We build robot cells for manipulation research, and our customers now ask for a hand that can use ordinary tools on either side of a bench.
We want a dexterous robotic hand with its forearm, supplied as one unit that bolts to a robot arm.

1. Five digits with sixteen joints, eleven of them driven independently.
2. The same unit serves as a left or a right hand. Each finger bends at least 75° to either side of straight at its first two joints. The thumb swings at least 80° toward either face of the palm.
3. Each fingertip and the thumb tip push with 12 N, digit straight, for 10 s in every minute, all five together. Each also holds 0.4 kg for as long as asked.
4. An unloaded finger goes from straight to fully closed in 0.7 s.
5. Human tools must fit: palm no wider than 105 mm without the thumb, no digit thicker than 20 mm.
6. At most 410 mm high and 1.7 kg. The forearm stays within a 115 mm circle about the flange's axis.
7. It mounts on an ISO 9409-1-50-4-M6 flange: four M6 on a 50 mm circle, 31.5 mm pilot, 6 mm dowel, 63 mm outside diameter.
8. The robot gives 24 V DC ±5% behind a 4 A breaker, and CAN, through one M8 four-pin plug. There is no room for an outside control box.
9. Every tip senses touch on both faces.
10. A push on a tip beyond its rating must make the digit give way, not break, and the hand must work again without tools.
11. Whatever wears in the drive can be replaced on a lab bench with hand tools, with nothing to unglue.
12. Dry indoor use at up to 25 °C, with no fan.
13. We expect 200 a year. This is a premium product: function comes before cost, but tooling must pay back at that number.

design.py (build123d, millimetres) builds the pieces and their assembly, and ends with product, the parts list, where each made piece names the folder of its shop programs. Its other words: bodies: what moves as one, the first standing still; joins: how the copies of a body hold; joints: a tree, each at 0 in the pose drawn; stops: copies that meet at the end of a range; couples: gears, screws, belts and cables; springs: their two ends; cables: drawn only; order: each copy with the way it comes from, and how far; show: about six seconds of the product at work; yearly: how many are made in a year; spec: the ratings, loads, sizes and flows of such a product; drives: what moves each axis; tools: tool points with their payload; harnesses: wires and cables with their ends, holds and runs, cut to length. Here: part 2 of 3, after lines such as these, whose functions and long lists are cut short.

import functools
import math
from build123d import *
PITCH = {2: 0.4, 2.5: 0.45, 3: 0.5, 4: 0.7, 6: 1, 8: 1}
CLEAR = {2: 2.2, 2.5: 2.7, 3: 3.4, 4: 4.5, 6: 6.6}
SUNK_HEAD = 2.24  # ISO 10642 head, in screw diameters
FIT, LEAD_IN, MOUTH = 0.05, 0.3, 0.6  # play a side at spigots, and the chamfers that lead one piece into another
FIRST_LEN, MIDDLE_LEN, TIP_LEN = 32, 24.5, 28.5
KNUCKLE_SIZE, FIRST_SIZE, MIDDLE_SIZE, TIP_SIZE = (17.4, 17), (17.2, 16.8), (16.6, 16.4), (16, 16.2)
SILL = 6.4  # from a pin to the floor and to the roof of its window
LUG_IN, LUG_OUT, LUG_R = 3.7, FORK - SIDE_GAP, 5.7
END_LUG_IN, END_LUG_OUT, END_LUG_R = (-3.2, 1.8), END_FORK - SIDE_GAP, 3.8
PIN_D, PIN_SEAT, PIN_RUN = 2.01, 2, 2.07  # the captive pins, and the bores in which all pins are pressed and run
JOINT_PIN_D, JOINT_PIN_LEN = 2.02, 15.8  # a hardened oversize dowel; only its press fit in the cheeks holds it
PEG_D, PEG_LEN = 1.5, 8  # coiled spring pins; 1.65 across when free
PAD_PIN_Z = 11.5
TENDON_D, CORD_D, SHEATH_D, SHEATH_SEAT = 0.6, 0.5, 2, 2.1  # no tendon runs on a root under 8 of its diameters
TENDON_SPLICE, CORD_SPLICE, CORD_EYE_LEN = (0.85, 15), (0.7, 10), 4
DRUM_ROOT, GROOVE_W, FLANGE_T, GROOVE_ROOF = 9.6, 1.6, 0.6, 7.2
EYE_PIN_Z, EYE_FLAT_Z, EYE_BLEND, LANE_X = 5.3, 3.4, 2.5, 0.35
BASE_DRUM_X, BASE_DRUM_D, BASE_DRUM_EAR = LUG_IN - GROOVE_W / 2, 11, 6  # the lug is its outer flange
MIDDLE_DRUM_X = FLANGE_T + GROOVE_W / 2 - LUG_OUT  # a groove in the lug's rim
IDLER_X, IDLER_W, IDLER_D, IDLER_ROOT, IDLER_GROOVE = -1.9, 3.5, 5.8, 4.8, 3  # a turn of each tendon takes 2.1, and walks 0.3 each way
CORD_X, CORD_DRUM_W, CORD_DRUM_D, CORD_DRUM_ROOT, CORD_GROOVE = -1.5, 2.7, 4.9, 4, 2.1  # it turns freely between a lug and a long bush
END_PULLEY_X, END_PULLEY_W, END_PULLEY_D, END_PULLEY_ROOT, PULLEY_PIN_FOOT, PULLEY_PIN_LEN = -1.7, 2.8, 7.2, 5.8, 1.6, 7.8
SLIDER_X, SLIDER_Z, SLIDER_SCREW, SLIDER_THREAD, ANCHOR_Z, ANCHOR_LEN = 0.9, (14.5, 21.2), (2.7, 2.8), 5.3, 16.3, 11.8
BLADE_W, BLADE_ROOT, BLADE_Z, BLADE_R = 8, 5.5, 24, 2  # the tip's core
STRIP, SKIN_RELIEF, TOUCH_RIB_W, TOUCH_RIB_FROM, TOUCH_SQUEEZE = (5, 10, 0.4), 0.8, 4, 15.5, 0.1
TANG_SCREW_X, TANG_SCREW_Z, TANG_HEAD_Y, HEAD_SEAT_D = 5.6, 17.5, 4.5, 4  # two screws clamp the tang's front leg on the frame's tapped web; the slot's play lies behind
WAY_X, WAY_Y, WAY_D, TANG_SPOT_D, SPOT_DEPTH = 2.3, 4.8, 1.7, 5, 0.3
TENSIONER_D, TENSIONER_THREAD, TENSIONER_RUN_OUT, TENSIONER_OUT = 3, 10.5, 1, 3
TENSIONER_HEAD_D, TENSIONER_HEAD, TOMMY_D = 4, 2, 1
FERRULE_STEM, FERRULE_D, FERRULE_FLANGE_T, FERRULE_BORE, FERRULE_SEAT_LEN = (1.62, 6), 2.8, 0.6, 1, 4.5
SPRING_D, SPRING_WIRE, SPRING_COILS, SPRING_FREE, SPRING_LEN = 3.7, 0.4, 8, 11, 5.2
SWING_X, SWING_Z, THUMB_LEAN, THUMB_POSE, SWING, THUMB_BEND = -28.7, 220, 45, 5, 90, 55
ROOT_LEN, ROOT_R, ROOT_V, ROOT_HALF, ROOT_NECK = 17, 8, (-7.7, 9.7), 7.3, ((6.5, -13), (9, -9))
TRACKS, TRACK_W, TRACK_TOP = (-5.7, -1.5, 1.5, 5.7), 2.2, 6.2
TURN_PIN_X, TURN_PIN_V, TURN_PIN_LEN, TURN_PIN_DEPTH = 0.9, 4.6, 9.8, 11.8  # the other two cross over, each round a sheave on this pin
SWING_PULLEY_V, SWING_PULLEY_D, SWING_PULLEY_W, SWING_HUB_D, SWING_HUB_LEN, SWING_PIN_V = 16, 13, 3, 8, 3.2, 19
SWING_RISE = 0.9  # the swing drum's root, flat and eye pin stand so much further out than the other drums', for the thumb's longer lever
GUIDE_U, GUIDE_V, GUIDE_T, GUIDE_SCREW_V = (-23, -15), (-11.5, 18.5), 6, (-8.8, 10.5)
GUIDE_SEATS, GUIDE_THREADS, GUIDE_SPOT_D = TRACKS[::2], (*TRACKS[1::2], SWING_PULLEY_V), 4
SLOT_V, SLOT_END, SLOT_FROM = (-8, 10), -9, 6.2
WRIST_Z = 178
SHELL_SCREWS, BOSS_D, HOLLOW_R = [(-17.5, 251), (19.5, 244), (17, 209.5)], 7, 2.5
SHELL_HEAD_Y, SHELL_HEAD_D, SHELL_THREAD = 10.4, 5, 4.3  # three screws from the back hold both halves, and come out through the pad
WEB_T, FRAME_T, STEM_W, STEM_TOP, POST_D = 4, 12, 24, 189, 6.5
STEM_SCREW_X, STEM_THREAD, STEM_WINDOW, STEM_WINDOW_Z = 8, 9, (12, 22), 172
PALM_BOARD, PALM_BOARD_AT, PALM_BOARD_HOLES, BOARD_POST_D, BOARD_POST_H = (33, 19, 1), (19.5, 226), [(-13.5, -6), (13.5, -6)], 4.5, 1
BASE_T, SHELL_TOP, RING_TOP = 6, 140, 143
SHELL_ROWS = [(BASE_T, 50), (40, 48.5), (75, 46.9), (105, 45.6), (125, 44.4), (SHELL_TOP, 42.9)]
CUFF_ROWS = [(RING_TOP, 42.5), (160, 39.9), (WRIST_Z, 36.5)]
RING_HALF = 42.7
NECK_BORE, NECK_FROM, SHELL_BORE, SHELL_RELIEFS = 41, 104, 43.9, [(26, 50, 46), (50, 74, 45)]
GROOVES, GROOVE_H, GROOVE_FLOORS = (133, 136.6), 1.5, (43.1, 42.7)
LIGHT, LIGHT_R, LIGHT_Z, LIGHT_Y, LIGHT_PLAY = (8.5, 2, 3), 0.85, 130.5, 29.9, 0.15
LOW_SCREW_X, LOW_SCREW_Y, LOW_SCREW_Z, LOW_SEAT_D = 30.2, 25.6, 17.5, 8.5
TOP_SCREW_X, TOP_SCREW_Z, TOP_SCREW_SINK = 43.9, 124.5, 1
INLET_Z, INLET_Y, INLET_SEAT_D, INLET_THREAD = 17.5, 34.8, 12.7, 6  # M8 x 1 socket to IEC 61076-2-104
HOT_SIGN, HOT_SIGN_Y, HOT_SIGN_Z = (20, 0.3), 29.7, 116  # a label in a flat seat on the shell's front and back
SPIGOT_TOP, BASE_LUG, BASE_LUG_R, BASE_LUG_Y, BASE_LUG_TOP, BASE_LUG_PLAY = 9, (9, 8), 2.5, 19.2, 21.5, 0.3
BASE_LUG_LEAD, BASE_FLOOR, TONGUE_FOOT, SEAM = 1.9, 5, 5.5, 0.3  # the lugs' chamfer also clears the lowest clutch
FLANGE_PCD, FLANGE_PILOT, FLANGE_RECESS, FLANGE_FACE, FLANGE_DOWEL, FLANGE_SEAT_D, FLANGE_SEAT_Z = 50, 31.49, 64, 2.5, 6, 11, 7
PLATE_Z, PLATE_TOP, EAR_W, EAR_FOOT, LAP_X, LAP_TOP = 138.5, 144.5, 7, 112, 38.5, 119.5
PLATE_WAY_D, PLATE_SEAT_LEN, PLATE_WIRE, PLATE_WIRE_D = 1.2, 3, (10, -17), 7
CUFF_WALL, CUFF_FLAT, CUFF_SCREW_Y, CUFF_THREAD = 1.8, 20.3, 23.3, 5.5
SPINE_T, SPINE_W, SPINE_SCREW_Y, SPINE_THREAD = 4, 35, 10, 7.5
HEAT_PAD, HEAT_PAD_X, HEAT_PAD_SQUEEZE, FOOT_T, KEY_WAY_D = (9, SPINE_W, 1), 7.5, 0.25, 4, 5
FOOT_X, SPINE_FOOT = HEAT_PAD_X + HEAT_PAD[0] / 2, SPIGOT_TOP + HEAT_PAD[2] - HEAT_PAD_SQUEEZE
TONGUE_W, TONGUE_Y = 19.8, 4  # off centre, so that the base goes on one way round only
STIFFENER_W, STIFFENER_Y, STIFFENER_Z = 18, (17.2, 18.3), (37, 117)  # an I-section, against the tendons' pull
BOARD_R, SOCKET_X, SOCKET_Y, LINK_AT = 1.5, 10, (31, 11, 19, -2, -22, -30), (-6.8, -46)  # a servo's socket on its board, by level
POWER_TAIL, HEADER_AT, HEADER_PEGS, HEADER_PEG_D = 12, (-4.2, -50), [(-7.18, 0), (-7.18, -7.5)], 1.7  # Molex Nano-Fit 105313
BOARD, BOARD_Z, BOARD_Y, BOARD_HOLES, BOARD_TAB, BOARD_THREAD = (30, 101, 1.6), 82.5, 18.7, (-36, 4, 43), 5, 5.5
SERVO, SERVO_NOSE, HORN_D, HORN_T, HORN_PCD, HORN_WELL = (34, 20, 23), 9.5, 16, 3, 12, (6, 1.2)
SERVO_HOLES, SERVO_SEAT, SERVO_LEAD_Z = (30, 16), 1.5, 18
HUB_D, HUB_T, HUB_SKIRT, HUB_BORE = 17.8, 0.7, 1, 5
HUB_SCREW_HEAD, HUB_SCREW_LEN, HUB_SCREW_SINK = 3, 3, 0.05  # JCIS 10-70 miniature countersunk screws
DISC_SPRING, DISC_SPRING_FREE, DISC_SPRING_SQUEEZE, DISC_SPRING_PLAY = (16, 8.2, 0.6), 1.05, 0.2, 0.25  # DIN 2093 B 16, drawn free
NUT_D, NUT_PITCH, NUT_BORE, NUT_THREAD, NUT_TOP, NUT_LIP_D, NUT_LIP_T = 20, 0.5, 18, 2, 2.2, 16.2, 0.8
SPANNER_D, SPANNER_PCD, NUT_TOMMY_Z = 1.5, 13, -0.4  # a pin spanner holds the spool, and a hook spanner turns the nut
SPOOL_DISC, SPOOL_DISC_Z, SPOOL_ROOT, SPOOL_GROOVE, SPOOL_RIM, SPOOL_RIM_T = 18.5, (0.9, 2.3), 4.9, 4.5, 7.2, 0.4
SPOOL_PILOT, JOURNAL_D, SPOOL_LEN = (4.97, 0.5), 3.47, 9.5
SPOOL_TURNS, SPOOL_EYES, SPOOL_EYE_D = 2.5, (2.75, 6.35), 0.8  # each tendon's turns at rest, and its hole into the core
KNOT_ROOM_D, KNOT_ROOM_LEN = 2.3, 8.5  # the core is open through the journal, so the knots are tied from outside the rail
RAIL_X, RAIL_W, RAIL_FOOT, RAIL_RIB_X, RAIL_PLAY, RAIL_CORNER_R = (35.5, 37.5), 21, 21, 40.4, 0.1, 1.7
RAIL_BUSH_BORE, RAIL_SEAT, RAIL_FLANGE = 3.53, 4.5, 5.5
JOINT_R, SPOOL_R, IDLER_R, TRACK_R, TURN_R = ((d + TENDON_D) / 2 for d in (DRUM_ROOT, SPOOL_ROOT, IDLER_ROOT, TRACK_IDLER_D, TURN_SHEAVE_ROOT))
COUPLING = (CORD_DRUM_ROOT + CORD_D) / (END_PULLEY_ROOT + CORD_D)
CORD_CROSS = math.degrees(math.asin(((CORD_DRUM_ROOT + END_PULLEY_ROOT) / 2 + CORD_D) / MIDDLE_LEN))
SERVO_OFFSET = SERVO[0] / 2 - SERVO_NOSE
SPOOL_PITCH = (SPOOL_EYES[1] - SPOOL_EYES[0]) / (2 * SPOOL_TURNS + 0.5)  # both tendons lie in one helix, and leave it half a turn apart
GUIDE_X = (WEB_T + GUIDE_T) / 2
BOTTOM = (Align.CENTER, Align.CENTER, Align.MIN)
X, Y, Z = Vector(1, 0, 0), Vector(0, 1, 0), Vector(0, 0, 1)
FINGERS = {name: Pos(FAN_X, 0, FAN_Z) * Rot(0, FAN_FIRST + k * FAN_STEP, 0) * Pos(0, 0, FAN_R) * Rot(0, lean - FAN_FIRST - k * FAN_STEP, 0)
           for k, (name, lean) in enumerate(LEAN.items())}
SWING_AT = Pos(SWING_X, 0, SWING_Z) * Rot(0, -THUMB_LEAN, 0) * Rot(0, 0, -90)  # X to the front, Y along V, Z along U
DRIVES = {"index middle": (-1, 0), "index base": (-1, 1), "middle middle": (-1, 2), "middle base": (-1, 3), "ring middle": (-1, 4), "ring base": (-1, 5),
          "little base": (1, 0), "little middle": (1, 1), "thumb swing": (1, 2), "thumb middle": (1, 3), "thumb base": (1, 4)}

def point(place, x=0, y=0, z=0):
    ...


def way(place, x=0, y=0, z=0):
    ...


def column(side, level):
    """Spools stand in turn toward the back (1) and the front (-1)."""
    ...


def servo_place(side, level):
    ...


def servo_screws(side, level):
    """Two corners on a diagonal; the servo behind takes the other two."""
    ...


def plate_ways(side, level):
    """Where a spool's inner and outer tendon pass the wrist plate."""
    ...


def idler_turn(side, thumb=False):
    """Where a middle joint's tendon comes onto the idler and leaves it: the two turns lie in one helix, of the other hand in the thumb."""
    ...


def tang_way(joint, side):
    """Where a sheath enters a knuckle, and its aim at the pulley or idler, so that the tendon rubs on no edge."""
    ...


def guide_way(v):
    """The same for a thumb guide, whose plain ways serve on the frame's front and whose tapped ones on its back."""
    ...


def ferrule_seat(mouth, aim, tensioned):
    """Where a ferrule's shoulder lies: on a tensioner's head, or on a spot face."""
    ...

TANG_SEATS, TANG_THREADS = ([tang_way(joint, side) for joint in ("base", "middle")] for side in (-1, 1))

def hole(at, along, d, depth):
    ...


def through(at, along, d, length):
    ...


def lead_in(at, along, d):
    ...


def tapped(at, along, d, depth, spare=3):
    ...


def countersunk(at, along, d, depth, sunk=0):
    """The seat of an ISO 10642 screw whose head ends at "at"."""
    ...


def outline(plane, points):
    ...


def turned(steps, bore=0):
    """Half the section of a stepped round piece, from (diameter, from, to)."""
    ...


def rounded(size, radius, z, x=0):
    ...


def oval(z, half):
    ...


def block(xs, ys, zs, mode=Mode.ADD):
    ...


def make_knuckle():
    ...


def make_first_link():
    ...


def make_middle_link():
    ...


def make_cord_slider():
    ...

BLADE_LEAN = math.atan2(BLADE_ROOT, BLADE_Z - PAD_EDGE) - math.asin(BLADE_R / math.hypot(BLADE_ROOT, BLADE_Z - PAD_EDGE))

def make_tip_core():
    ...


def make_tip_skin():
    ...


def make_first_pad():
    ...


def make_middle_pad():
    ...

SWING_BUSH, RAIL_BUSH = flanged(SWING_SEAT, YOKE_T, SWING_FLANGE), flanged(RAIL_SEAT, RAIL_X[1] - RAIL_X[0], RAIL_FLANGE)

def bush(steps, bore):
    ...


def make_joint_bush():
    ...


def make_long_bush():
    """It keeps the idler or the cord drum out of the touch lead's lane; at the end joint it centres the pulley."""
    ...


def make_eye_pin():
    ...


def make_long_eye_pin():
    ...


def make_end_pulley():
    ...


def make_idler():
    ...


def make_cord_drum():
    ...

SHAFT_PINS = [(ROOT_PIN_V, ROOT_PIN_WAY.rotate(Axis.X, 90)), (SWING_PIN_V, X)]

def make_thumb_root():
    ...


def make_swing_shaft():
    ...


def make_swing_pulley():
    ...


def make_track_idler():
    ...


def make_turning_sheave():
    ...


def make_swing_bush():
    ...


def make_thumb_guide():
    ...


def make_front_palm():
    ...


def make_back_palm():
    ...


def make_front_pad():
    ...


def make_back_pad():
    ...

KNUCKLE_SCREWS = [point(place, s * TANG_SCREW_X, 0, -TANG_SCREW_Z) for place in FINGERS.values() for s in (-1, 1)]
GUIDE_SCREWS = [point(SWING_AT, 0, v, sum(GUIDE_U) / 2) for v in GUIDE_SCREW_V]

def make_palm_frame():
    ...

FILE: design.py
# Forearm

LOW_SCREWS = [(Vector(sx * LOW_SCREW_X, sy * LOW_SCREW_Y, LOW_SCREW_Z), sy * Y) for sy in (-1, 1) for sx in (-1, 1)]
TOP_SCREWS = [(Vector(s * TOP_SCREW_X, 0, TOP_SCREW_Z), s * X) for s in (-1, 1)]
FLANGE_HOLES = [place.position for place in PolarLocations(FLANGE_PCD / 2, 4, 45)]
FOOT_SLOTS = [(0, TONGUE_Y, TONGUE_W, SPINE_T + 2 * FIT),  # these steady the feet of the spine and the rails
              *((s * (RAIL_X[0] + RAIL_RIB_X) / 2, 0, EAR_W, RAIL_RIB_X - RAIL_X[0] + 2 * RAIL_PLAY) for s in (-1, 1))]
LAP_SCREW_Z = (EAR_FOOT + LAP_TOP) / 2
RAIL_SEATS = [Vector(RAIL_X[1], p.Y, p.Z) for p in (servo_place(1, level).position for level in range(6))]
PLATE_WAYS = [p for drive in DRIVES.values() for p in plate_ways(*drive)]


def make_cuff():
    with BuildPart() as room:
        loft([oval(z, half - CUFF_WALL) for z, half in CUFF_ROWS])
        block((-50, 50), (-CUFF_FLAT, CUFF_FLAT), (RING_TOP, WRIST_Z), Mode.INTERSECT)
    with BuildPart() as cuff:
        loft([oval(*row) for row in CUFF_ROWS])
        add(room.part, mode=Mode.SUBTRACT)
        extrude(oval(RING_TOP, NECK_BORE), PLATE_TOP - RING_TOP, mode=Mode.SUBTRACT)
        loft([oval(RING_TOP, NECK_BORE + LEAD_IN), oval(RING_TOP + 2 * LEAD_IN, NECK_BORE - LEAD_IN)], mode=Mode.SUBTRACT)
        for s in (-1, 1):
            tapped((0, s * CUFF_SCREW_Y, PLATE_TOP), Z, 2.5, CUFF_THREAD)
    return cuff.part


def make_dark_ring():
    with BuildPart() as ring:
        extrude(oval(SHELL_TOP, RING_HALF), RING_TOP - SHELL_TOP)
        extrude(oval(SHELL_TOP, NECK_BORE + FIT), RING_TOP - SHELL_TOP, mode=Mode.SUBTRACT)
    return ring.part


def base_lugs(wider=0, deeper=0):
    with BuildSketch(Plane.XY.offset(BASE_T)) as sketch:
        with GridLocations(2 * LOW_SCREW_X, 2 * BASE_LUG_Y, 2, 2):
            RectangleRounded(BASE_LUG[0] + 2 * wider, BASE_LUG[1] + 2 * deeper, BASE_LUG_R)
    return sketch.sketch


def make_forearm_shell():
    with BuildPart() as shell:
        loft([oval(*row) for row in SHELL_ROWS])
        for z, floor in zip(GROOVES, GROOVE_FLOORS):
            extrude(oval(z, 50) - oval(z, floor), GROOVE_H, mode=Mode.SUBTRACT)
        for low, high, half in [(BASE_T, NECK_FROM, SHELL_BORE), (NECK_FROM, SHELL_TOP, NECK_BORE), *SHELL_RELIEFS]:
            extrude(oval(low, half), high - low, mode=Mode.SUBTRACT)
        for z, inward, half in ((BASE_T, 1, SHELL_BORE), (SHELL_TOP, -1, NECK_BORE)):
            loft([oval(z, half + MOUTH), oval(z + inward * 2 * MOUTH, half - MOUTH)], mode=Mode.SUBTRACT)
        extrude(base_lugs(BASE_LUG_PLAY, FIT), BASE_LUG_TOP + BASE_LUG_PLAY - BASE_T, mode=Mode.SUBTRACT)
        for at, out in LOW_SCREWS:
            hole(at, out, LOW_SEAT_D, 10)
            hole(at, -out, CLEAR[4], 10)
        for at, out in TOP_SCREWS:
            countersunk(at, -out, 4, 5, sunk=TOP_SCREW_SINK)
        with BuildSketch(Plane.XZ):
            with Locations((0, LIGHT_Z)):
                RectangleRounded(*LIGHT[:2], LIGHT_R)
        extrude(amount=40, mode=Mode.SUBTRACT)
        hole((0, INLET_Y, INLET_Z), Y, INLET_SEAT_D, 5)
        hole((0, INLET_Y, INLET_Z), -Y, 8, 10)
        for s in (-1, 1):
            hole((0, s * HOT_SIGN_Y, HOT_SIGN_Z), s * Y, HOT_SIGN[0] + 2 * LIGHT_PLAY, 5)
    return shell.part


def make_light_window():
    with BuildPart() as window:
        extrude(rounded([s - 2 * LIGHT_PLAY for s in LIGHT[:2]], LIGHT_R - LIGHT_PLAY, 0), LIGHT[2])
    return window.part


def make_base_plate():
    with BuildPart() as base:
        extrude(oval(0, SHELL_ROWS[0][1]), BASE_T - SEAM)
        loft([oval(BASE_T - SEAM, SHELL_ROWS[0][1]), oval(BASE_T, SHELL_ROWS[0][1] - SEAM)])
        extrude(oval(BASE_T, SHELL_BORE - FIT), SPIGOT_TOP - BASE_T)
        extrude(base_lugs(), BASE_LUG_TOP - BASE_T)
        chamfer(base.edges().group_by(Axis.Z)[-1], BASE_LUG_LEAD)
        with BuildSketch(Plane.XY.offset(BASE_FLOOR)):
            for x, y, length, width in FOOT_SLOTS:
                with Locations((x, y)):
                    SlotCenterToCenter(length, width, rotation=90)
        extrude(amount=SPIGOT_TOP, mode=Mode.SUBTRACT)
        chamfer(base.edges(Select.LAST).group_by(Axis.Z)[-1], MOUTH)
        r = FLANGE_PILOT / 2
        revolve(outline(Plane.XZ, [(r - LEAD_IN, 0), (FLANGE_RECESS / 2, 0), (FLANGE_RECESS / 2, FLANGE_FACE), (r, FLANGE_FACE), (r, LEAD_IN)]), mode=Mode.SUBTRACT)
        hole((FLANGE_PCD / 2, 0, 0), Z, FLANGE_DOWEL, SPIGOT_TOP)
        lead_in((FLANGE_PCD / 2, 0, FLANGE_FACE), Z, FLANGE_DOWEL)
        with Locations(*[p + Z * SPIGOT_TOP for p in FLANGE_HOLES]):
            CounterBoreHole(CLEAR[6] / 2, FLANGE_SEAT_D / 2, SPIGOT_TOP - FLANGE_SEAT_Z)
        for at, out in LOW_SCREWS:
            hole(at, -out, 4, LOW_SCREW_Y)
    return base.part


def make_wrist_plate():
    with BuildPart() as plate:
        block((-50, 50), (-50, 50), (PLATE_Z, PLATE_TOP))
        for at, out in TOP_SCREWS:
            block((out.X * RAIL_X[0], out.X * 50), (-EAR_W / 2, EAR_W / 2), (LAP_TOP, PLATE_Z))
            block((out.X * RAIL_X[0], out.X * LAP_X), (-EAR_W / 2, EAR_W / 2), (EAR_FOOT, LAP_TOP))
            hole((0, 0, LAP_SCREW_Z), out, 2, 50)
            hole(at, -out, 4, 10)
        extrude(oval(EAR_FOOT, NECK_BORE - FIT), 40, mode=Mode.INTERSECT)
        with Locations(*[(x, y, PLATE_TOP) for x, y in PLATE_WAYS]):
            CounterBoreHole(PLATE_WAY_D / 2, SHEATH_SEAT / 2, PLATE_SEAT_LEN, PLATE_TOP - PLATE_Z)
        hole((*PLATE_WIRE, PLATE_Z), Z, PLATE_WIRE_D, 10)
        for s in (-1, 1):
            countersunk((s * STEM_SCREW_X, 0, PLATE_Z), Z, 4, 10)
            hole((0, s * SPINE_SCREW_Y, PLATE_Z), Z, CLEAR[2.5], 10)
            hole((0, s * CUFF_SCREW_Y, PLATE_Z), Z, CLEAR[2.5], 10)
    return plate.part


def make_spine():
    with BuildPart() as spine:
        with BuildSketch(Plane.YZ):
            for width, y, foot in ((SPINE_W, 0, SPINE_FOOT), (TONGUE_W, TONGUE_Y, TONGUE_FOOT)):
                with Locations((y, foot)):
                    Rectangle(width, PLATE_Z - foot, align=(Align.CENTER, Align.MIN))
            with Locations(*[(0, BOARD_Z + z) for z in BOARD_HOLES]):
                Rectangle(2 * BOARD_Y, BOARD_TAB)
            with Locations(*[(s.position.Y, s.position.Z) for drive in DRIVES.values() for s in servo_screws(*drive)]):
                Circle(2 / 2, mode=Mode.SUBTRACT)
        extrude(amount=SPINE_T / 2, both=True)
        block((0, FOOT_X), (-SPINE_W / 2, SPINE_W / 2), (SPINE_FOOT, SPINE_FOOT + FOOT_T))
        hole((STEM_SCREW_X, 0, SPINE_FOOT), Z, KEY_WAY_D, FOOT_T)  # for the stem screw's key
        for s in (-1, 1):
            block((-STIFFENER_W / 2, STIFFENER_W / 2), [s * y for y in STIFFENER_Y], STIFFENER_Z)
            tapped((0, s * SPINE_SCREW_Y, PLATE_Z), -Z, 2.5, SPINE_THREAD)
            for z in BOARD_HOLES:
                tapped((0, s * BOARD_Y, BOARD_Z + z), -s * Y, 2, BOARD_THREAD)
    return spine.part


def make_spool_rail():
    """A T-section that carries the spools' journals. Its forked head butts on the wrist plate, and so takes most of the tendons' pull off the servos."""
    half = EAR_W / 2
    with BuildPart() as rail:
        with BuildSketch(Plane.YZ.offset(RAIL_X[0])):
            with Locations((0, RAIL_FOOT)):
                Rectangle(RAIL_W, PLATE_Z - RAIL_FOOT, align=(Align.CENTER, Align.MIN))
        extrude(amount=RAIL_X[1] - RAIL_X[0])
        block((RAIL_X[0], RAIL_RIB_X), (-half, half), (TONGUE_FOOT, LAP_TOP - 3 * RAIL_PLAY))
        with BuildSketch(Plane.YZ):
            with Locations((0, PLATE_Z)):
                RectangleRounded(EAR_W + 2 * RAIL_PLAY, 2 * (PLATE_Z - EAR_FOOT + RAIL_CORNER_R), RAIL_CORNER_R)
        extrude(amount=LAP_X, mode=Mode.SUBTRACT)
        countersunk((RAIL_RIB_X, 0, LAP_SCREW_Z), -X, 2, 5)
        for p in RAIL_SEATS:
            hole(p, -X, RAIL_SEAT, 5)
    return rail.part


def make_rail_bush():
    return bush(RAIL_BUSH, RAIL_BUSH_BORE)

SPOOL_RIM_Z, SPRING_SEAT_Z = SPOOL_DISC_Z[1] + SPOOL_GROOVE, HUB_T + DISC_SPRING_FREE - DISC_SPRING_SQUEEZE
NUT_FOOT = -HUB_SKIRT - NUT_LIP_T
HUB_SCREWS = [place.position + Z * (HUB_T - HUB_SCREW_SINK) for place in PolarLocations(HORN_PCD / 2, 4)]
SPOOL = [(SPOOL_PILOT[0], -SPOOL_PILOT[1], SPOOL_DISC_Z[0]), (SPOOL_DISC, *SPOOL_DISC_Z), (SPOOL_ROOT, SPOOL_DISC_Z[1], SPOOL_RIM_Z),
         (SPOOL_RIM, SPOOL_RIM_Z, SPOOL_RIM_Z + SPOOL_RIM_T), (JOURNAL_D, SPOOL_RIM_Z + SPOOL_RIM_T, SPOOL_LEN)]
TENSIONER = [(TENSIONER_HEAD_D, -TENSIONER_HEAD, 0), (TENSIONER_D, 0, TENSIONER_THREAD)]
FERRULE_END = -SPRING_LEN - FERRULE_FLANGE_T
FERRULE = [(SPRING_D, FERRULE_END, -SPRING_LEN), (FERRULE_D, -SPRING_LEN, 0), (FERRULE_STEM[0], 0, FERRULE_STEM[1])]


def make_spool():
    with BuildPart() as spool:
        revolve(turned(SPOOL))
        chamfer([spool.edges().sort_by(Axis.Z)[k] for k in (0, -1)], LEAD_IN)
        hole((0, 0, SPOOL_LEN), -Z, KNOT_ROOM_D, KNOT_ROOM_LEN)
        with BuildSketch(Plane.XY.offset(SPOOL_DISC_Z[0])):  # the disc spring's room
            Circle((DISC_SPRING[0] + DISC_SPRING_PLAY) / 2)
            Circle((DISC_SPRING[1] - DISC_SPRING_PLAY) / 2, mode=Mode.SUBTRACT)
        extrude(amount=SPRING_SEAT_Z - SPOOL_DISC_Z[0], mode=Mode.SUBTRACT)
        for s, z in zip((-1, 1), SPOOL_EYES):
            hole((s * SPANNER_PCD / 2, 0, 0), Z, SPANNER_D, SPOOL_DISC_Z[1])
            hole((0, 0, z), s * X, SPOOL_EYE_D, SPOOL_ROOT)
    return spool.part


def make_clutch_hub():
    """Its skirt centres it on the horn's rim, and the skirt's end is the friction face. The spool's pilot turns in its bore."""
    with BuildPart() as hub:
        revolve(turned([(HUB_D, -HUB_SKIRT, HUB_T)], HUB_BORE))
        hole((0, 0, 0), -Z, HORN_D + FIT, HUB_SKIRT)
        with Locations((0, 0, HUB_T)):
            with PolarLocations(HORN_PCD / 2, len(HUB_SCREWS)):
                CounterSinkHole(CLEAR[2] / 2, HUB_SCREW_HEAD / 2 + HUB_SCREW_SINK, counter_sink_angle=90)
    return hub.part


def make_clutch_nut():
    with BuildPart() as nut:
        revolve(turned([(NUT_D, NUT_FOOT, NUT_TOP)], NUT_LIP_D))
        chamfer(nut.edges().group_by(Axis.Z)[-1].sort_by(SortBy.RADIUS)[-1], LEAD_IN)
        hole((0, 0, NUT_TOP), -Z, NUT_BORE, NUT_TOP + HUB_SKIRT)
        hole((0, 0, NUT_TOP), -Z, SPOOL_DISC, NUT_THREAD)
        through((0, 0, NUT_TOMMY_Z), Y, TOMMY_D, NUT_D + 1)
    return nut.part


def make_tensioner():
    with BuildPart() as tensioner:
        revolve(turned(TENSIONER, WAY_D))
        chamfer(tensioner.edges().group_by(Axis.Z)[-1].sort_by(SortBy.RADIUS)[-1], LEAD_IN)
        for across in (X, Y):
            through((0, 0, -TENSIONER_HEAD / 2), across, TOMMY_D, 10)
    return tensioner.part


def make_sheath_ferrule():
    with BuildPart() as ferrule:
        revolve(turned(FERRULE, FERRULE_BORE))
        hole((0, 0, FERRULE_END), Z, SHEATH_SEAT, FERRULE_SEAT_LEN)
    return ferrule.part


def make_slack_spring():
    with BuildPart() as spring:
        revolve(turned([(SPRING_D, 0, SPRING_LEN)], SPRING_D - 2 * SPRING_WIRE))
    return spring.part


def bare_board(size, holes, tail=0):
    with BuildPart() as board:
        with BuildSketch(Plane((0, -tail / 2, 0))):
            RectangleRounded(size[0], size[1] + tail, BOARD_R)
        extrude(amount=size[2])
        with Locations(*holes):
            Hole(CLEAR[2] / 2)
    return board.part


def make_control_board():
    return bare_board(BOARD, [(0, y) for y in BOARD_HOLES])


def make_power_board():
    with BuildPart() as board:
        add(bare_board(BOARD, [(0, y) for y in BOARD_HOLES], POWER_TAIL))
        for peg in HEADER_PEGS:
            hole(Vector(HEADER_AT) + Vector(peg), Z, HEADER_PEG_D, BOARD[2])
    return board.part


def make_palm_board():
    return bare_board(PALM_BOARD, PALM_BOARD_HOLES)


# Bought parts

def make_servo_case():
    with BuildPart() as case:
        extrude(rounded(SERVO[:2], 1.5, 0, -SERVO_OFFSET), SERVO[2])
        with Locations((-SERVO_OFFSET, 0, SERVO[2])):
            with GridLocations(*SERVO_HOLES, 2, 2):
                Box(4.2, 4.2, 2 * SERVO_SEAT, mode=Mode.SUBTRACT)
                Hole(CLEAR[2] / 2)
        hole((0, 0, SERVO[2]), -Z, 6.05, 6)
    return case.part


def make_servo_horn():
    with BuildPart() as horn:
        revolve(turned([(6, -HORN_T - 5.95, 0.1 - HORN_T), (HORN_D, 0.1 - HORN_T, 0)]))
        with PolarLocations(HORN_PCD / 2, 4):
            Hole(2 / 2)
        hole((0, 0, 0), -Z, *HORN_WELL)
    return horn.part


def make_clutch_spring():
    outer, inner, t = DISC_SPRING
    with BuildPart() as spring:
        revolve(outline(Plane.XZ, [(inner / 2, 0), (outer / 2, DISC_SPRING_FREE - t), (outer / 2, DISC_SPRING_FREE), (inner / 2, t)]))
    return spring.part


def make_touch_strip():
    with BuildPart() as strip:
        Box(*STRIP, align=(Align.CENTER, Align.MAX, Align.MIN))
    return strip.part


def make_heat_pad():
    with BuildPart() as pad:
        Box(*HEAT_PAD, align=BOTTOM)
    return pad.part


def make_hot_sign():
    with BuildPart() as sign:
        Cylinder(HOT_SIGN[0] / 2, HOT_SIGN[1], align=BOTTOM)
    return sign.part


def make_inlet():
    with BuildPart() as inlet:
        revolve(turned([(8, -INLET_THREAD, 10)]))
        with BuildSketch():
            RegularPolygon(5, 6, major_radius=False)
        extrude(amount=3.5)
        hole((0, 0, 10), -Z, 5.8, 6)
        with Locations((1.7, 0.5, 4), (-1.7, 0.5, 4), (1.1, -1.45, 4), (-1.1, -1.45, 4)):
            Cylinder(0.5, 5, align=BOTTOM)
    return inlet.part


def pin(d, length):
    with BuildPart() as part:
        Cylinder(d / 2, length)
        chamfer(part.edges().filter_by(GeomType.CIRCLE), d / 10)
    return part.part


def screw(standard, d, length):
    head = {"ISO4762": [(d / 2, 0), (0.7 * d + 0.5, 0), (0.7 * d + 0.5, d)],
            "ISO7045": [(d / 2, 0), (d, 0), (d, 0.36 * d), (0.6 * d, 0.8 * d)],
            "ISO7380": [(d / 2, 0), (0.95 * d, 0), (0.95 * d, 0.08 * d), (0.86 * d, 0.22 * d), (0.4 * d, 0.55 * d)],
            "JCIS10-70": [(d / 2, (d - HUB_SCREW_HEAD) / 2), (HUB_SCREW_HEAD / 2, 0)],
            "ISO10642": [(d / 2, (1 - SUNK_HEAD) * d / 2), (SUNK_HEAD * d / 2, 0)]}[standard]
    with BuildPart() as part:
        revolve(outline(Plane.XZ, [(0, -length), (0.39 * d, -length), (d / 2, 0.11 * d - length), *head, (0, head[-1][1])]))
        with BuildSketch(Plane.XY.offset(head[-1][1])):
            RegularPolygon(0.31 * d, 6, major_radius=False)
        extrude(amount=-0.4 * d, mode=Mode.SUBTRACT)
    return part.part


def lock_nut(d):
    with BuildPart() as part:
        with BuildSketch():
            RegularPolygon(d, 6, major_radius=False)
            Circle(d / 2, mode=Mode.SUBTRACT)
        extrude(amount=0.8 * d)
        revolve(turned([(1.8 * d, 0.8 * d, 1.1 * d)], d))
    return part.part


# Places

BASES = {**FINGERS, "thumb": SWING_AT * Pos(0, 0, ROOT_LEN)}
MIDDLES = {name: place * Pos(0, 0, FIRST_LEN) * Rot(-THUMB_POSE * (name == "thumb"), 0, 0) for name, place in BASES.items()}
TIPS = {name: place * Pos(0, 0, MIDDLE_LEN) for name, place in MIDDLES.items()}
HORNS = {name: servo_place(*drive) * Pos(0, 0, SERVO[2] + HORN_T) for name, drive in DRIVES.items()}
CONTROL_AT = Plane((0, -BOARD_Y, BOARD_Z), x_dir=X, z_dir=-Y).location
POWER_AT = Plane((0, BOARD_Y, BOARD_Z), x_dir=-X, z_dir=Y).location
PALM_AT = Plane((PALM_BOARD_AT[0], -WEB_T / 2 - BOARD_POST_H, PALM_BOARD_AT[1]), x_dir=X, z_dir=-Y).location


def on_pin(place, x):
    return place * Plane.YZ.offset(x).location


def on_shaft(v):
    return SWING_AT * Plane((0, v, 0), x_dir=X, z_dir=Y).location


def facing(at, out):
    return Plane(at, z_dir=out).location


def on_lug(place, x):
    return place * facing((x, 0, 0), (-x, 0, 0))


def on_blade(face):
    """The top edge of the flat on a tip core's front (-1) or back (1)."""
    out = Vector(0, face * math.cos(BLADE_LEAN), math.sin(BLADE_LEAN))
    return Plane(Z * BLADE_Z + out * BLADE_R, x_dir=-face * X, z_dir=out).location


RAILS = {-1: Rot(0, 0, 180), 1: Rot(0, 0, 0)}
# Each sheath's way: the piece's place, the mouth, the aim, and whether it has a tensioner.
SHEATH_WAYS = [*((place, *entry, tensioned) for place in FINGERS.values() for tensioned, entries in ((True, TANG_THREADS), (False, TANG_SEATS)) for entry in entries),
               *((SWING_AT * Pos(x, 0, 0), *guide_way(v), v in GUIDE_THREADS) for x, vs in ((-GUIDE_X, GUIDE_THREADS), (GUIDE_X, (SWING_PULLEY_V, *GUIDE_SEATS))) for v in vs)]
TENSIONERS = [place * facing(mouth - aim * TENSIONER_OUT, aim) for place, mouth, aim, tensioned in SHEATH_WAYS if tensioned]
FERRULES = [place * facing(ferrule_seat(mouth, aim, tensioned), aim) for place, mouth, aim, tensioned in SHEATH_WAYS]

if __name__ == "__main__":
    knuckle, first_link, middle_link, tip_core = make_knuckle(), make_first_link(), make_middle_link(), make_tip_core()
    first_pad, middle_pad, tip_skin, touch_strip = make_first_pad(), make_middle_pad(), make_tip_skin(), make_touch_strip()
    end_pulley, idler, cord_drum, cord_slider = make_end_pulley(), make_idler(), make_cord_drum(), make_cord_slider()
    joint_bush, long_bush, swing_bush, rail_bush = make_joint_bush(), make_long_bush(), make_swing_bush(), make_rail_bush()
    track_idler, turning_sheave, thumb_guide = make_track_idler(), make_turning_sheave(), make_thumb_guide()
    spool, spool_rail, tensioner = make_spool(), make_spool_rail(), make_tensioner()
    clutch_hub, clutch_nut, clutch_spring = make_clutch_hub(), make_clutch_nut(), make_clutch_spring()
    eye_pin, long_eye_pin, spool_screw = make_eye_pin(), make_long_eye_pin(), screw("JCIS10-70", 2, HUB_SCREW_LEN)
    sheath_ferrule, slack_spring = make_sheath_ferrule(), make_slack_spring()
    servo_case, servo_horn, guide_nut = make_servo_case(), make_servo_horn(), lock_nut(2.5)
    joint_pin = pin(JOINT_PIN_D, JOINT_PIN_LEN)
    anchor_pin, turning_pin, pulley_pin = (pin(PIN_D, length) for length in (ANCHOR_LEN, TURN_PIN_LEN, PULLEY_PIN_LEN))
    peg, hot_sign = pin(PEG_D, PEG_LEN), make_hot_sign()
    knuckle_screw, cord_screw, servo_screw, frame_screw, palm_screw = (screw("ISO4762", *size) for size in ((2, 6), (2, 12), (2, 25), (2.5, 10), (2.5, 20)))
    guide_screw, board_screw, base_screw = screw("ISO7045", 2.5, 20), screw("ISO7045", 2, 6), screw("ISO7380", 4, 10)
    rail_screw, stem_screw, side_screw = (screw("ISO10642", *size) for size in ((2, 5), (4, 14), (4, 8)))

    assembly = Compound(children=[
        make_base_plate(),  # Base plate-1
        make_forearm_shell(),  # Forearm shell-1
        Plane((0, LIGHT[2] - LIGHT_Y, LIGHT_Z), x_dir=X, z_dir=-Y).location * make_light_window(),  # Light window-1
        *[facing((0, s * HOT_SIGN_Y, HOT_SIGN_Z), s * Y) * hot_sign for s in (-1, 1)],  # Hot sign
        make_dark_ring(),  # Dark ring-1
        make_cuff(),  # Cuff-1
        make_wrist_plate(),  # Wrist plate-1
        make_spine(),  # Spine-1
        Pos(HEAT_PAD_X, 0, SPIGOT_TOP) * make_heat_pad(),  # Heat pad-1
        make_palm_frame(),  # Palm frame-1
        make_front_palm(),  # Front palm-1
        make_back_palm(),  # Back palm-1
        Pos() * make_front_pad(),  # Front pad-1
        make_back_pad(),  # Back pad-1
        *[place * knuckle for place in FINGERS.values()],  # Knuckle
        BASES["thumb"] * make_thumb_root(),  # Thumb root-1
        *[place * first_link for place in BASES.values()],  # First link
        *[place * first_pad for place in BASES.values()],  # First pad
        *[place * middle_link for place in MIDDLES.values()],  # Middle link
        *[place * middle_pad for place in MIDDLES.values()],  # Middle pad
        *[place * tip_core for place in TIPS.values()],  # Tip core
        *[place * tip_skin for place in TIPS.values()],  # Tip skin
        *[place * on_blade(face) * touch_strip for place in TIPS.values() for face in (-1, 1)],  # Touch strip
        *[on_pin(place, IDLER_X) * idler for place in BASES.values()],  # Idler
        *[on_pin(place, CORD_X) * cord_drum for place in MIDDLES.values()],  # Cord drum
        *[on_pin(place, END_PULLEY_X) * end_pulley for place in TIPS.values()],  # End pulley
        *[place * Pos(END_PULLEY_X, 0, PULLEY_PIN_FOOT + PULLEY_PIN_LEN / 2) * pulley_pin for place in TIPS.values()],  # Pulley pin
        *[place * cord_slider for place in BASES.values()],  # Cord slider
        *[place * Pos(*SLIDER_SCREW, SLIDER_Z[1]) * cord_screw for place in BASES.values()],  # Cord screw
        *[on_pin(place * Pos(0, 0, ANCHOR_Z), 0) * anchor_pin for place in BASES.values()],  # Anchor pin
        *[on_pin(place * Pos(0, 0, PAD_PIN_Z), (MIDDLE_SIZE[0] - PEG_LEN) / 2) * peg for place in MIDDLES.values()],  # Pad pin
        *[on_pin(place, 0) * joint_pin for place in (*BASES.values(), *MIDDLES.values(), *TIPS.values())],  # Joint pin
        *[on_lug(place, -LUG_OUT) * joint_bush for place in (*BASES.values(), *MIDDLES.values())],  # Joint bush
        *[on_lug(place, END_LUG_OUT) * joint_bush for place in TIPS.values()],  # Joint bush
        *[on_lug(place, x) * long_bush for places, x in ((BASES, LUG_OUT), (TIPS, -END_LUG_OUT), (MIDDLES, LUG_OUT)) for place in places.values()],  # Long bush
        *[on_lug(place * Pos(0, 0, EYE_PIN_Z), LUG_OUT) * long_eye_pin for place in BASES.values()],  # Long eye pin
        *[on_lug(place * Pos(0, 0, EYE_PIN_Z), -LUG_OUT) * eye_pin for place in MIDDLES.values()],  # Eye pin
        on_shaft(SWING_PULLEY_V - SWING_PULLEY_W / 2) * Pos(0, -EYE_PIN_Z - SWING_RISE) * long_eye_pin,  # Long eye pin-6
        on_shaft(0) * make_swing_shaft(),  # Swing shaft-1
        on_shaft(SWING_PULLEY_V) * make_swing_pulley(),  # Swing pulley-1
        on_shaft(TURN_PIN_V) * Pos(TURN_PIN_X, -TRACK_TOP) * turning_pin,  # Turning pin-1
        *[on_shaft(v) * Pos(TURN_PIN_X, -TRACK_TOP) * turning_sheave for v in TRACKS[2:]],  # Turning sheave
        *[on_shaft(v) * track_idler for v in TRACKS],  # Track idler
        *[on_shaft(v) * facing((0, 0, 0), across) * peg for v, across in SHAFT_PINS],  # Cross pin
        *[SWING_AT * facing(Y * v, Y * v) * swing_bush for v in SLOT_V],  # Swing bush
        *[SWING_AT * Pos(s * GUIDE_X, 0, 0) * thumb_guide for s in (1, -1)],  # Thumb guide
        *[facing(p - Y * (WEB_T / 2 + GUIDE_T), -Y) * guide_screw for p in GUIDE_SCREWS],  # Guide screw
        *[facing(p + Y * (WEB_T / 2 + GUIDE_T), Y) * guide_nut for p in GUIDE_SCREWS],  # Guide nut
        *[facing(p - Y * TANG_HEAD_Y, -Y) * knuckle_screw for p in KNUCKLE_SCREWS],  # Knuckle screw
        *[place * tensioner for place in TENSIONERS],  # Tensioner
        *[place * sheath_ferrule for place in FERRULES],  # Sheath ferrule
        *[place * Pos(0, 0, -SPRING_LEN) * slack_spring for place in FERRULES],  # Slack spring
        *[facing((x, SHELL_HEAD_Y, z), Y) * palm_screw for x, z in SHELL_SCREWS],  # Palm screw
        *[servo_place(*drive) * servo_case for drive in DRIVES.values()],  # Servo case
        *[place * servo_horn for place in HORNS.values()],  # Servo horn
        *[place * servo_screw for drive in DRIVES.values() for place in servo_screws(*drive)],  # Servo screw
        *[place * spool for place in HORNS.values()],  # Spool
        *[place * clutch_hub for place in HORNS.values()],  # Clutch hub
        *[place * clutch_nut for place in HORNS.values()],  # Clutch nut
        *[place * Pos(0, 0, HUB_T) * clutch_spring for place in HORNS.values()],  # Clutch spring
        *[place * Pos(p) * spool_screw for place in HORNS.values() for p in HUB_SCREWS],  # Spool screw
        *[place * spool_rail for place in RAILS.values()],  # Spool rail
        *[RAILS[side] * facing(RAIL_SEATS[level], -X) * rail_bush for side, level in DRIVES.values()],  # Rail bush
        *[place * facing((RAIL_RIB_X, 0, LAP_SCREW_Z), X) * rail_screw for place in RAILS.values()],  # Rail screw
        CONTROL_AT * make_control_board(),  # Control board-1
        POWER_AT * make_power_board(),  # Power board-1
        PALM_AT * make_palm_board(),  # Palm board-1
        *[place * Pos(0, y, BOARD[2]) * board_screw for place in (CONTROL_AT, POWER_AT) for y in BOARD_HOLES],  # Board screw
        *[PALM_AT * Pos(x, y, PALM_BOARD[2]) * board_screw for x, y in PALM_BOARD_HOLES],  # Board screw
        *[facing((s * STEM_SCREW_X, 0, PLATE_Z), -Z) * stem_screw for s in (-1, 1)],  # Stem screw
        *[Pos(0, s * SPINE_SCREW_Y, PLATE_TOP) * frame_screw for s in (-1, 1)],  # Frame screw
        *[facing((0, s * CUFF_SCREW_Y, PLATE_Z), -Z) * frame_screw for s in (-1, 1)],  # Frame screw
        *[facing(*seat) * side_screw for seat in TOP_SCREWS],  # Side screw
        *[facing(*seat) * base_screw for seat in LOW_SCREWS],  # Base screw
        facing((0, INLET_Y, INLET_Z), Y) * make_inlet(),  # Inlet-1
    ])


# Tendons and cords are bought braids; sheaths are close-wound steel with a PTFE liner of the ferrules' bore, which a splice passes
# A tendon's eye, spliced and proof-loaded to 375 N on the bench, goes on its pin as the link is built; a new one is spliced round the pin, through the joint's window.
# It is strung with the joints, spools and rails in place: down through ferrule and sheath, round the spool,
# and out through the journal, where it is pulled taut and knotted behind 1.6 dead turns at least

TENDON, CORD = ({"d": d, "finish": "dark grey plastic", "break_newtons": newtons,
                 "bought": f"spliceable hollow braid {d}, UHMWPE (Dyneema SK78), heat-set, breaks at {newtons} N or more"} for d, newtons in ((TENDON_D, 450), (CORD_D, 310)))


def at(body, place, x=0, y=0, z=0, heading=None):
    return [body, list(point(place, x, y, z)), *([list(way(place, *heading))] if heading else [])]


def wrap(body, place, radius, xs, angles):
    """Points round the X axis of a place; angles run from +Y toward +Z."""
    steps, turn = max(round(abs(angles[1] - angles[0]) / 45), 1), math.copysign(1, angles[1] - angles[0])
    spots = [(xs[0] + (xs[1] - xs[0]) * k / steps, math.radians(angles[0] + (angles[1] - angles[0]) * k / steps)) for k in range(steps + 1)]
    return [at(body, place, x, radius * math.cos(a), radius * math.sin(a), (0, -turn * math.sin(a), turn * math.cos(a))) for x, a in spots]


def rising(side, start, end):
    """Angles of a wrap that climbs the +Y side (1) or the -Y side (-1) of a pulley."""
    return [90 + side * (a - 90) for a in (start, end)]


def thumb_track(joint, face):
    """The two tendons of a pair pass the swing axis on opposite faces, so that their sum stays the same."""
    return {"base": TRACKS[3] * face, "middle": TRACKS[1] * face, "swing": SWING_PULLEY_V}[joint]


CUFF_WAYS = [(35, -1), (32, 3), (29, -5), (27, -5), (24, 3), (26, 4)]  # where the outer tendons' sheaths pass each other, by level
SHEATH_LEAD, SHEATH_Y = 9, {"index": 11, "middle": 9, "ring": 9, "little": 9.5, "thumb": 8}  # its sweep into the ferrule, and its height off the palm's middle there


def sheath(drive, k):
    """From the wrist plate to a knuckle or a thumb guide, over the frame's back (face 1) or front (-1)."""
    (digit, joint), (side, level) = drive.split(), DRIVES[drive]
    (x, y), face, up = plate_ways(side, level)[k], column(side, level) * (1, -1)[k], (0, 0, 1)
    start = [at("frame", Pos(), x, y, z, up) for z in (PLATE_TOP - PLATE_SEAT_LEN + 0.1, PLATE_TOP + 0.5)]
    crossing = [(side * CUFF_WAYS[level][0], CUFF_WAYS[level][1], 158)] * k
    if digit == "thumb":
        v = thumb_track(joint, face)
        route = [(13 + v / 2, 8, 174)]
        place, (mouth, aim), tensioned = SWING_AT * Pos(-face * GUIDE_X, 0, 0), guide_way(v), v in GUIDE_THREADS
    else:
        route = [(x - side * 3 * level, y, z) for x, y, z in ([(-25, 10, 178), (-14, 12, 200), (-4, 11.5, 219)], [(26.5, 8, 178), (29, 10, 205), (28, 9.5, 222)])[side > 0]]
        place, (mouth, aim), tensioned = FINGERS[digit], tang_way(joint, face), face > 0
    seat = ferrule_seat(mouth, aim, tensioned) + aim * FERRULE_END
    near = (point(place, *(seat - aim * SHEATH_LEAD)) + Vector(route[-1])) / 2
    end = [at("frame", place, *(seat + aim * z), aim) for z in (-1, FERRULE_SEAT_LEN - 0.1)]
    return [*start, *(["frame", [x, face * y, z]] for x, y, z in [*crossing, *route, (near.X, SHEATH_Y[digit], near.Z)]), *end]


SHOULDER_R = DRUM_ROOT / 2 - EYE_BLEND


def throat(rise):
    """An eye begins at this angle, where the drum's root blends into its flat."""
    return math.degrees(math.asin((EYE_FLAT_Z + rise - EYE_BLEND) / (SHOULDER_R + rise)))


def onto_drum(body, place, x, rise, side):
    """A tendon's end: up a drum, to the throat of its eye."""
    return wrap(body, place, JOINT_R + rise, (x, x - side * LANE_X), rising(side, 0, throat(rise)))[1:]


def tendon_eye(body, place, x, rise, side):
    """From the throat over the eye pin, and back under it."""
    lane, start = (x - side * LANE_X,) * 2, throat(rise)
    shoulder = place * Pos(0, side * (SHOULDER_R + rise) * math.cos(math.radians(start)), EYE_FLAT_Z + rise - EYE_BLEND)
    out, back = (wrap(body, shoulder, EYE_BLEND + TENDON_D / 2, lane, rising(side, *angles)) for angles in ((start, 45), (85, start)))
    return [*out, *wrap(body, place * Pos(0, 0, EYE_PIN_Z + rise), (PIN_D + TENDON_D) / 2, lane, rising(side, 45, 265)), *back]


def stretch(path, start, length):
    """So much of a path, from so far along it."""
    part, gone = path[:1] * (start == 0), 0
    for a, b in zip(path, path[1:]):
        span = math.dist(a[1], b[1])
        shares = [(cut - gone) / span for cut in (start, start + length) if gone < cut < gone + span]
        part += [[(a, b)[round(share)][0], list(Vector(a[1]) * (1 - share) + Vector(b[1]) * share)] for share in shares]
        gone += span
        part += [b] * (start < gone < start + length)
    return part


def on_track(v):
    return SWING_AT * Pos(0, v, 0) * Rot(0, 0, 90)


def drum(drive):
    """The body that a drive's tendons end on, the drum's place, its groove, and its rise over the common size."""
    digit, joint = drive.split()
    return {"base": (f"{digit} first", BASES[digit], BASE_DRUM_X, 0), "middle": (f"{digit} second", MIDDLES[digit], MIDDLE_DRUM_X, 0),
            "swing": ("thumb root", on_track(SWING_PULLEY_V), 0, SWING_RISE)}[joint]

def tendon(drive, k):
    """From the inner (k = 0) or the outer end (1) of a spool to the joint's drum."""
    (digit, joint), (side, level) = drive.split(), DRIVES[drive]
    s = face = column(side, level) * (1, -1)[k]
    base, first, parent, up = BASES[digit], f"{digit} first", "frame", (0, 0, 1)
    eye, leaves = Pos(point(HORNS[drive], z=SPOOL_EYES[k])), side * (1, -1)[k] * SPOOL_TURNS * SPOOL_PITCH
    path = wrap(f"{drive} spool", eye, SPOOL_R, (0, leaves), rising(face, -360 * SPOOL_TURNS, -45))
    path += [at("frame", eye, leaves, face * SPOOL_R, heading=up), at("frame", Pos(), *plate_ways(side, level)[k], PLATE_Z, up), *sheath(drive, k)]
    if digit == "thumb":
        v = thumb_track(joint, face)
        shaft, (mouth, aim) = on_track(v), guide_way(v)
        path.append(at("frame", SWING_AT * Pos(-face * GUIDE_X, 0, 0), *(mouth + aim * TENSIONER_THREAD), aim))
        if joint == "swing":
            return [*path, at("frame", shaft, y=face * (JOINT_R + SWING_RISE), heading=up), *onto_drum(*drum(drive), face)]
        s, parent = math.copysign(1, v), "thumb root"
        cross = (v > 0) * math.degrees(math.atan2(TRACK_TOP, -face * TURN_PIN_X) - math.acos((TRACK_R + TURN_R) / math.hypot(TRACK_TOP, TURN_PIN_X)))
        path += wrap("frame", shaft, TRACK_R, (-TENDON_D / 2, TENDON_D / 2), rising(face, 0, 360 + cross))
        if cross:
            path += wrap(parent, shaft * Pos(0, -TURN_PIN_X, TRACK_TOP), TURN_R, (0, 0), rising(-face, -cross, 0))
    if joint == "base":
        return [*path, at(parent, base, BASE_DRUM_X, s * JOINT_R, 0, up), *onto_drum(*drum(drive), s)]
    turn = idler_turn(s, digit == "thumb")
    path += wrap(parent, base, IDLER_R, turn, rising(s, 0, 360))
    leaves, lands = Vector(turn[1], s * IDLER_R), Vector(MIDDLE_DRUM_X, s * JOINT_R, FIRST_LEN)
    path += [at(first, base, *(leaves + (lands - leaves) * z / FIRST_LEN), (lands - leaves).normalized()) for z in (SILL, FIRST_LEN)]
    return path + onto_drum(*drum(drive), s)


def tendon_splice(drive, k):
    """The doubled stretch behind a tendon's eye, which rides a little higher on the drum."""
    (_, place, x, rise), path = drum(drive), tendon(drive, k)[::-1]
    centre, higher = point(place, x), 1 + (TENDON_SPLICE[0] - TENDON_D) / (2 * (JOINT_R + rise))
    on_drum = [[body, list(centre + (Vector(p) - centre) * higher), heading] for body, p, heading in path[:2]]
    return stretch(on_drum + path[2:], 0, TENDON_SPLICE[1])[::-1]


def coupling_cord(digit, s):
    """From a spliced eye on the slider's pin once round the cord drum, and across to a spliced eye on the end pulley's pin."""
    first, lanes, r = f"{digit} first", [CORD_X + s * pitches * CORD_D for pitches in (1.5, 0.5)], (END_PULLEY_ROOT + CORD_D) / 2
    return [*wrap(first, BASES[digit] * Pos(0, 0, ANCHOR_Z), (PIN_D + CORD_D) / 2, lanes[:1] * 2, rising(s, -225, 0)),
            *wrap(first, MIDDLES[digit], r * COUPLING, lanes, rising(s, 0, 360 + CORD_CROSS)),
            at(f"{digit} second", MIDDLES[digit], lanes[1], 0, MIDDLE_LEN * COUPLING / (1 + COUPLING)),
            *wrap(f"{digit} second", TIPS[digit], r, (END_PULLEY_X,) * 2, rising(-s, -CORD_CROSS, 0))[:1],
            *wrap(f"{digit} tip", TIPS[digit], r, (END_PULLEY_X,) * 2, rising(-s, 30, 65))]


def cord_splices(digit, s):
    """The doubled stretches behind its two eyes; neither reaches the cord drum."""
    path, r = coupling_cord(digit, s), (PIN_D + CORD_D) / 2
    return [stretch(path, CORD_EYE_LEN + math.radians(225) * r, CORD_SPLICE[1]), stretch(path[::-1], CORD_EYE_LEN - r, CORD_SPLICE[1])[::-1]]


# Pieces

AL, HARD_AL, BRONZE = "aluminium 6061-T6", "aluminium 7075-T6", "phosphor bronze"
SILVER, DARK = "anodised aluminium", "#2e2f31 rubber"
MADE = [(AL, SILVER, ["Base plate", "Forearm shell", "Cuff", "Spine", "Palm frame", "Front palm", "Back palm"]),
        (HARD_AL, SILVER, ["Wrist plate", "Spool rail", "Knuckle", "Thumb root", "Thumb guide", "First link", "Middle link", "Tip core",
                           "Swing pulley", "Cord slider"]),
        (HARD_AL, "black anodised aluminium", ["End pulley"]),
        (BRONZE, "nickel", ["Idler", "Track idler", "Turning sheave", "Cord drum", "Long bush"]),
        (BRONZE, "bronze", ["Joint bush", "Swing bush", "Rail bush"]),
        ("stainless steel 303", "stainless steel", ["Spool", "Tensioner"]),
        ("brass C360", "brass", ["Sheath ferrule"]),
        ("stainless steel 304", "stainless steel", ["Slack spring"]),
        ("acetal (POM)", "black plastic", ["Dark ring"]),
        ("stainless steel 420", "stainless steel", ["Swing shaft"]),
        ("acrylic", "white plastic", ["Light window"]),
        ("rubber NBR", DARK, ["Front pad", "Back pad", "First pad", "Middle pad", "Tip skin"]),
        ("FR4", "green plastic", ["Control board", "Power board", "Palm board"]),
        (BRONZE, "bronze", ["Clutch hub"]),
        ("stainless steel 303", "stainless steel", ["Clutch nut", "Eye pin", "Long eye pin"])]
SCREWS = {"Guide screw": "ISO7045 M2.5x20", "Guide nut": "ISO10511 M2.5", "Knuckle screw": "ISO4762 M2x6", "Palm screw": "ISO4762 M2.5x20",
          "Cord screw": "ISO4762 M2x12", "Servo screw": "ISO4762 M2x25", "Rail screw": "ISO10642 M2x5",
          "Board screw": "ISO7045 M2x6", "Stem screw": "ISO10642 M4x14", "Frame screw": "ISO4762 M2.5x10", "Side screw": "ISO10642 M4x8", "Base screw": "ISO7380 M4x10"}
SERVO_NAME = "multi-turn bus servo 20 x 34 x 26, aluminium case, 12 V 0.88 A, 288:1, 0.3 N m rated, 1.0 N m at stall, 71 rpm, 12-bit absolute encoder, with lead"
pieces = {
    **{name: {"folder": name.lower().replace(" ", "_"), "material": material, "finish": finish} for material, finish, names in MADE for name in names},
    **{name: {"bought": size, "finish": "stainless steel"} for name, size in SCREWS.items()},
    **{name: {"bought": f"coiled spring pin {PEG_D} x {PEG_LEN}, hardened", "material": "stainless steel 420", "finish": "stainless steel"} for name in ("Pad pin", "Cross pin")},
    **{name: {"bought": f"oversize dowel pin {d} x {length}, hardened and ground", "material": "stainless steel 440C",
              "finish": "blackened steel" if name == "Pulley pin" else "stainless steel"}
       for name, d, length in (("Joint pin", JOINT_PIN_D, JOINT_PIN_LEN), ("Anchor pin", PIN_D, ANCHOR_LEN), ("Turning pin", PIN_D, TURN_PIN_LEN),
                               ("Pulley pin", PIN_D, PULLEY_PIN_LEN))},
    "Clutch spring": {"bought": "disc spring DIN 2093 B 16, 16 x 8.2 x 0.6, 1.05 free, 280 N at 0.85", "material": "spring steel", "finish": "blackened steel", "flexible": True},
    "Spool screw": {"bought": f"miniature countersunk screw JCIS 10-70 M2x{HUB_SCREW_LEN}, head {HUB_SCREW_HEAD}", "material": "stainless steel 304", "finish": "stainless steel",
                    "threads": [{"male": True, "d": 2, "pitch": PITCH[2], "from": [0, 0, (2 - HUB_SCREW_HEAD) / 2], "to": [0, 0, -HUB_SCREW_LEN]}]},
    "Heat pad": {"bought": "thermal gap pad 9 x 35 x 1, 6 W/m K, adhesive on one face", "material": "silicone", "finish": "grey rubber", "grams": 1},
    "Hot sign": {"bought": "self-adhesive round label 20 x 0.3, yellow polyester, printed with hot-surface sign ISO 7010-W017", "material": "PET", "finish": "yellow plastic", "grams": 0.1},
    "Touch strip": {"bought": "force-sensing resistor strip 5 x 10, with solder tabs", "material": "PET", "finish": "black plastic", "grams": 0.1},
    "Servo case": {"bought": SERVO_NAME, "material": "aluminium", "finish": "black anodised aluminium", "grams": 25},
    "Servo horn": {"bought": SERVO_NAME, "material": "aluminium", "finish": "aluminium", "grams": 2,
                   "threads": [{"male": False, "d": 2, "pitch": 0.4, "from": list(p.position), "to": list(p.position - Z * (HORN_T - 0.1))} for p in PolarLocations(HORN_PCD / 2, 4)]},
    "Inlet": {"bought": "M8 4-pin panel socket, 30 V 4 A, with leads", "material": "brass", "finish": "nickel", "grams": 6,
              "threads": [{"male": True, "d": 8, "pitch": 1, "from": [0, 0, 0], "to": [0, 0, -INLET_THREAD]}]},
}
for name, male, spans in (("Tensioner", True, [(Z * TENSIONER_RUN_OUT, Z * TENSIONER_THREAD)]),
                          ("Knuckle", False, [(mouth, mouth + aim * TENSIONER_THREAD) for mouth, aim in TANG_THREADS]),
                          ("Thumb guide", False, [(mouth, mouth + aim * (GUIDE_U[1] - GUIDE_U[0]) / aim.Z) for mouth, aim in map(guide_way, GUIDE_THREADS)])):
    pieces[name]["threads"] = [{"male": male, "d": TENSIONER_D, "pitch": PITCH[TENSIONER_D], "from": list(a), "to": list(b)} for a, b in spans]
for name, male, (low, high) in (("Spool", True, SPOOL_DISC_Z), ("Clutch nut", False, (NUT_TOP - NUT_THREAD, NUT_TOP))):
    pieces[name]["threads"] = [{"male": male, "d": SPOOL_DISC, "pitch": NUT_PITCH, "from": [0, 0, low], "to": [0, 0, high]}]


# Bodies, joints and the order of assembly

def copies(name, *numbers):
    return [f"{name}-{n}" for n in numbers]


def pair(name, n):
    return copies(name, 2 * n - 1, 2 * n)


def hub_screws(n):
    return copies("Spool screw", *range(4 * n - 3, 4 * n + 1))


def put(names, side=None, travel=30):
    return {"put": [names] if isinstance(names, str) else names, **({"from": list(side), "travel": travel} if side else {})}


def hinge(name, on, moves, place, axis, *limits):
    return {"name": name, "type": "hinge", "on": on, "moves": moves, "at": list(place.position), "axis": list(way(place, *axis)), **({"range": limits} if limits else {})}


def close_joint(group, n, place):
    return [put(group, way(place, z=1)), put(f"Joint pin-{n}", way(place, x=1), 20)]


def fit_ferrules(*numbers):
    return [put(f"{name}-{n}", way(FERRULES[n - 1], z=-1), 15) for n in numbers for name in ("Slack spring", "Sheath ferrule")]


def fit_tensioners(*numbers):
    return [put(f"Tensioner-{n}", way(TENSIONERS[n - 1], z=-1), 15) for n in numbers]


# Idlers, sheaves and cord drums turn freely on their pins, and are listed with the body that carries the pin
bodies = {"frame": [], "thumb root": ["Thumb root-1", "Turning pin-1", "Swing shaft-1", "Swing pulley-1", "Long eye pin-6", *pair("Cross pin", 1),
                                      *pair("Turning sheave", 1), *copies("Track idler", 1, 2, 3, 4)]}
joints = [hinge("thumb swing", "frame", "thumb root", SWING_AT, Y, -SWING, SWING)]
# Screws in tapped holes go in with removable thread locker, and tensioners and cord screws have a nylon patch, which no join lists
joins = [["Light window-1", "Forearm shell-1", "glue"], *([sign, "Forearm shell-1", "glue"] for sign in pair("Hot sign", 1)), ["Turning pin-1", "Thumb root-1", "press"], ["Heat pad-1", "Base plate-1", "glue"],
         *([f"Cross pin-{n}", other, "press"] for n, hub in ((1, "Thumb root-1"), (2, "Swing pulley-1")) for other in (hub, "Swing shaft-1")),
         *([part, "Palm frame-1", "press"] for part in pair("Swing bush", 1)), ["Long eye pin-6", "Swing pulley-1", "press"]]
stops = [{"joint": "thumb swing", "at": s * SWING, "between": ["Swing pulley-1", "Palm frame-1"]} for s in (-1, 1)]
couples, drives, order = [], [], []
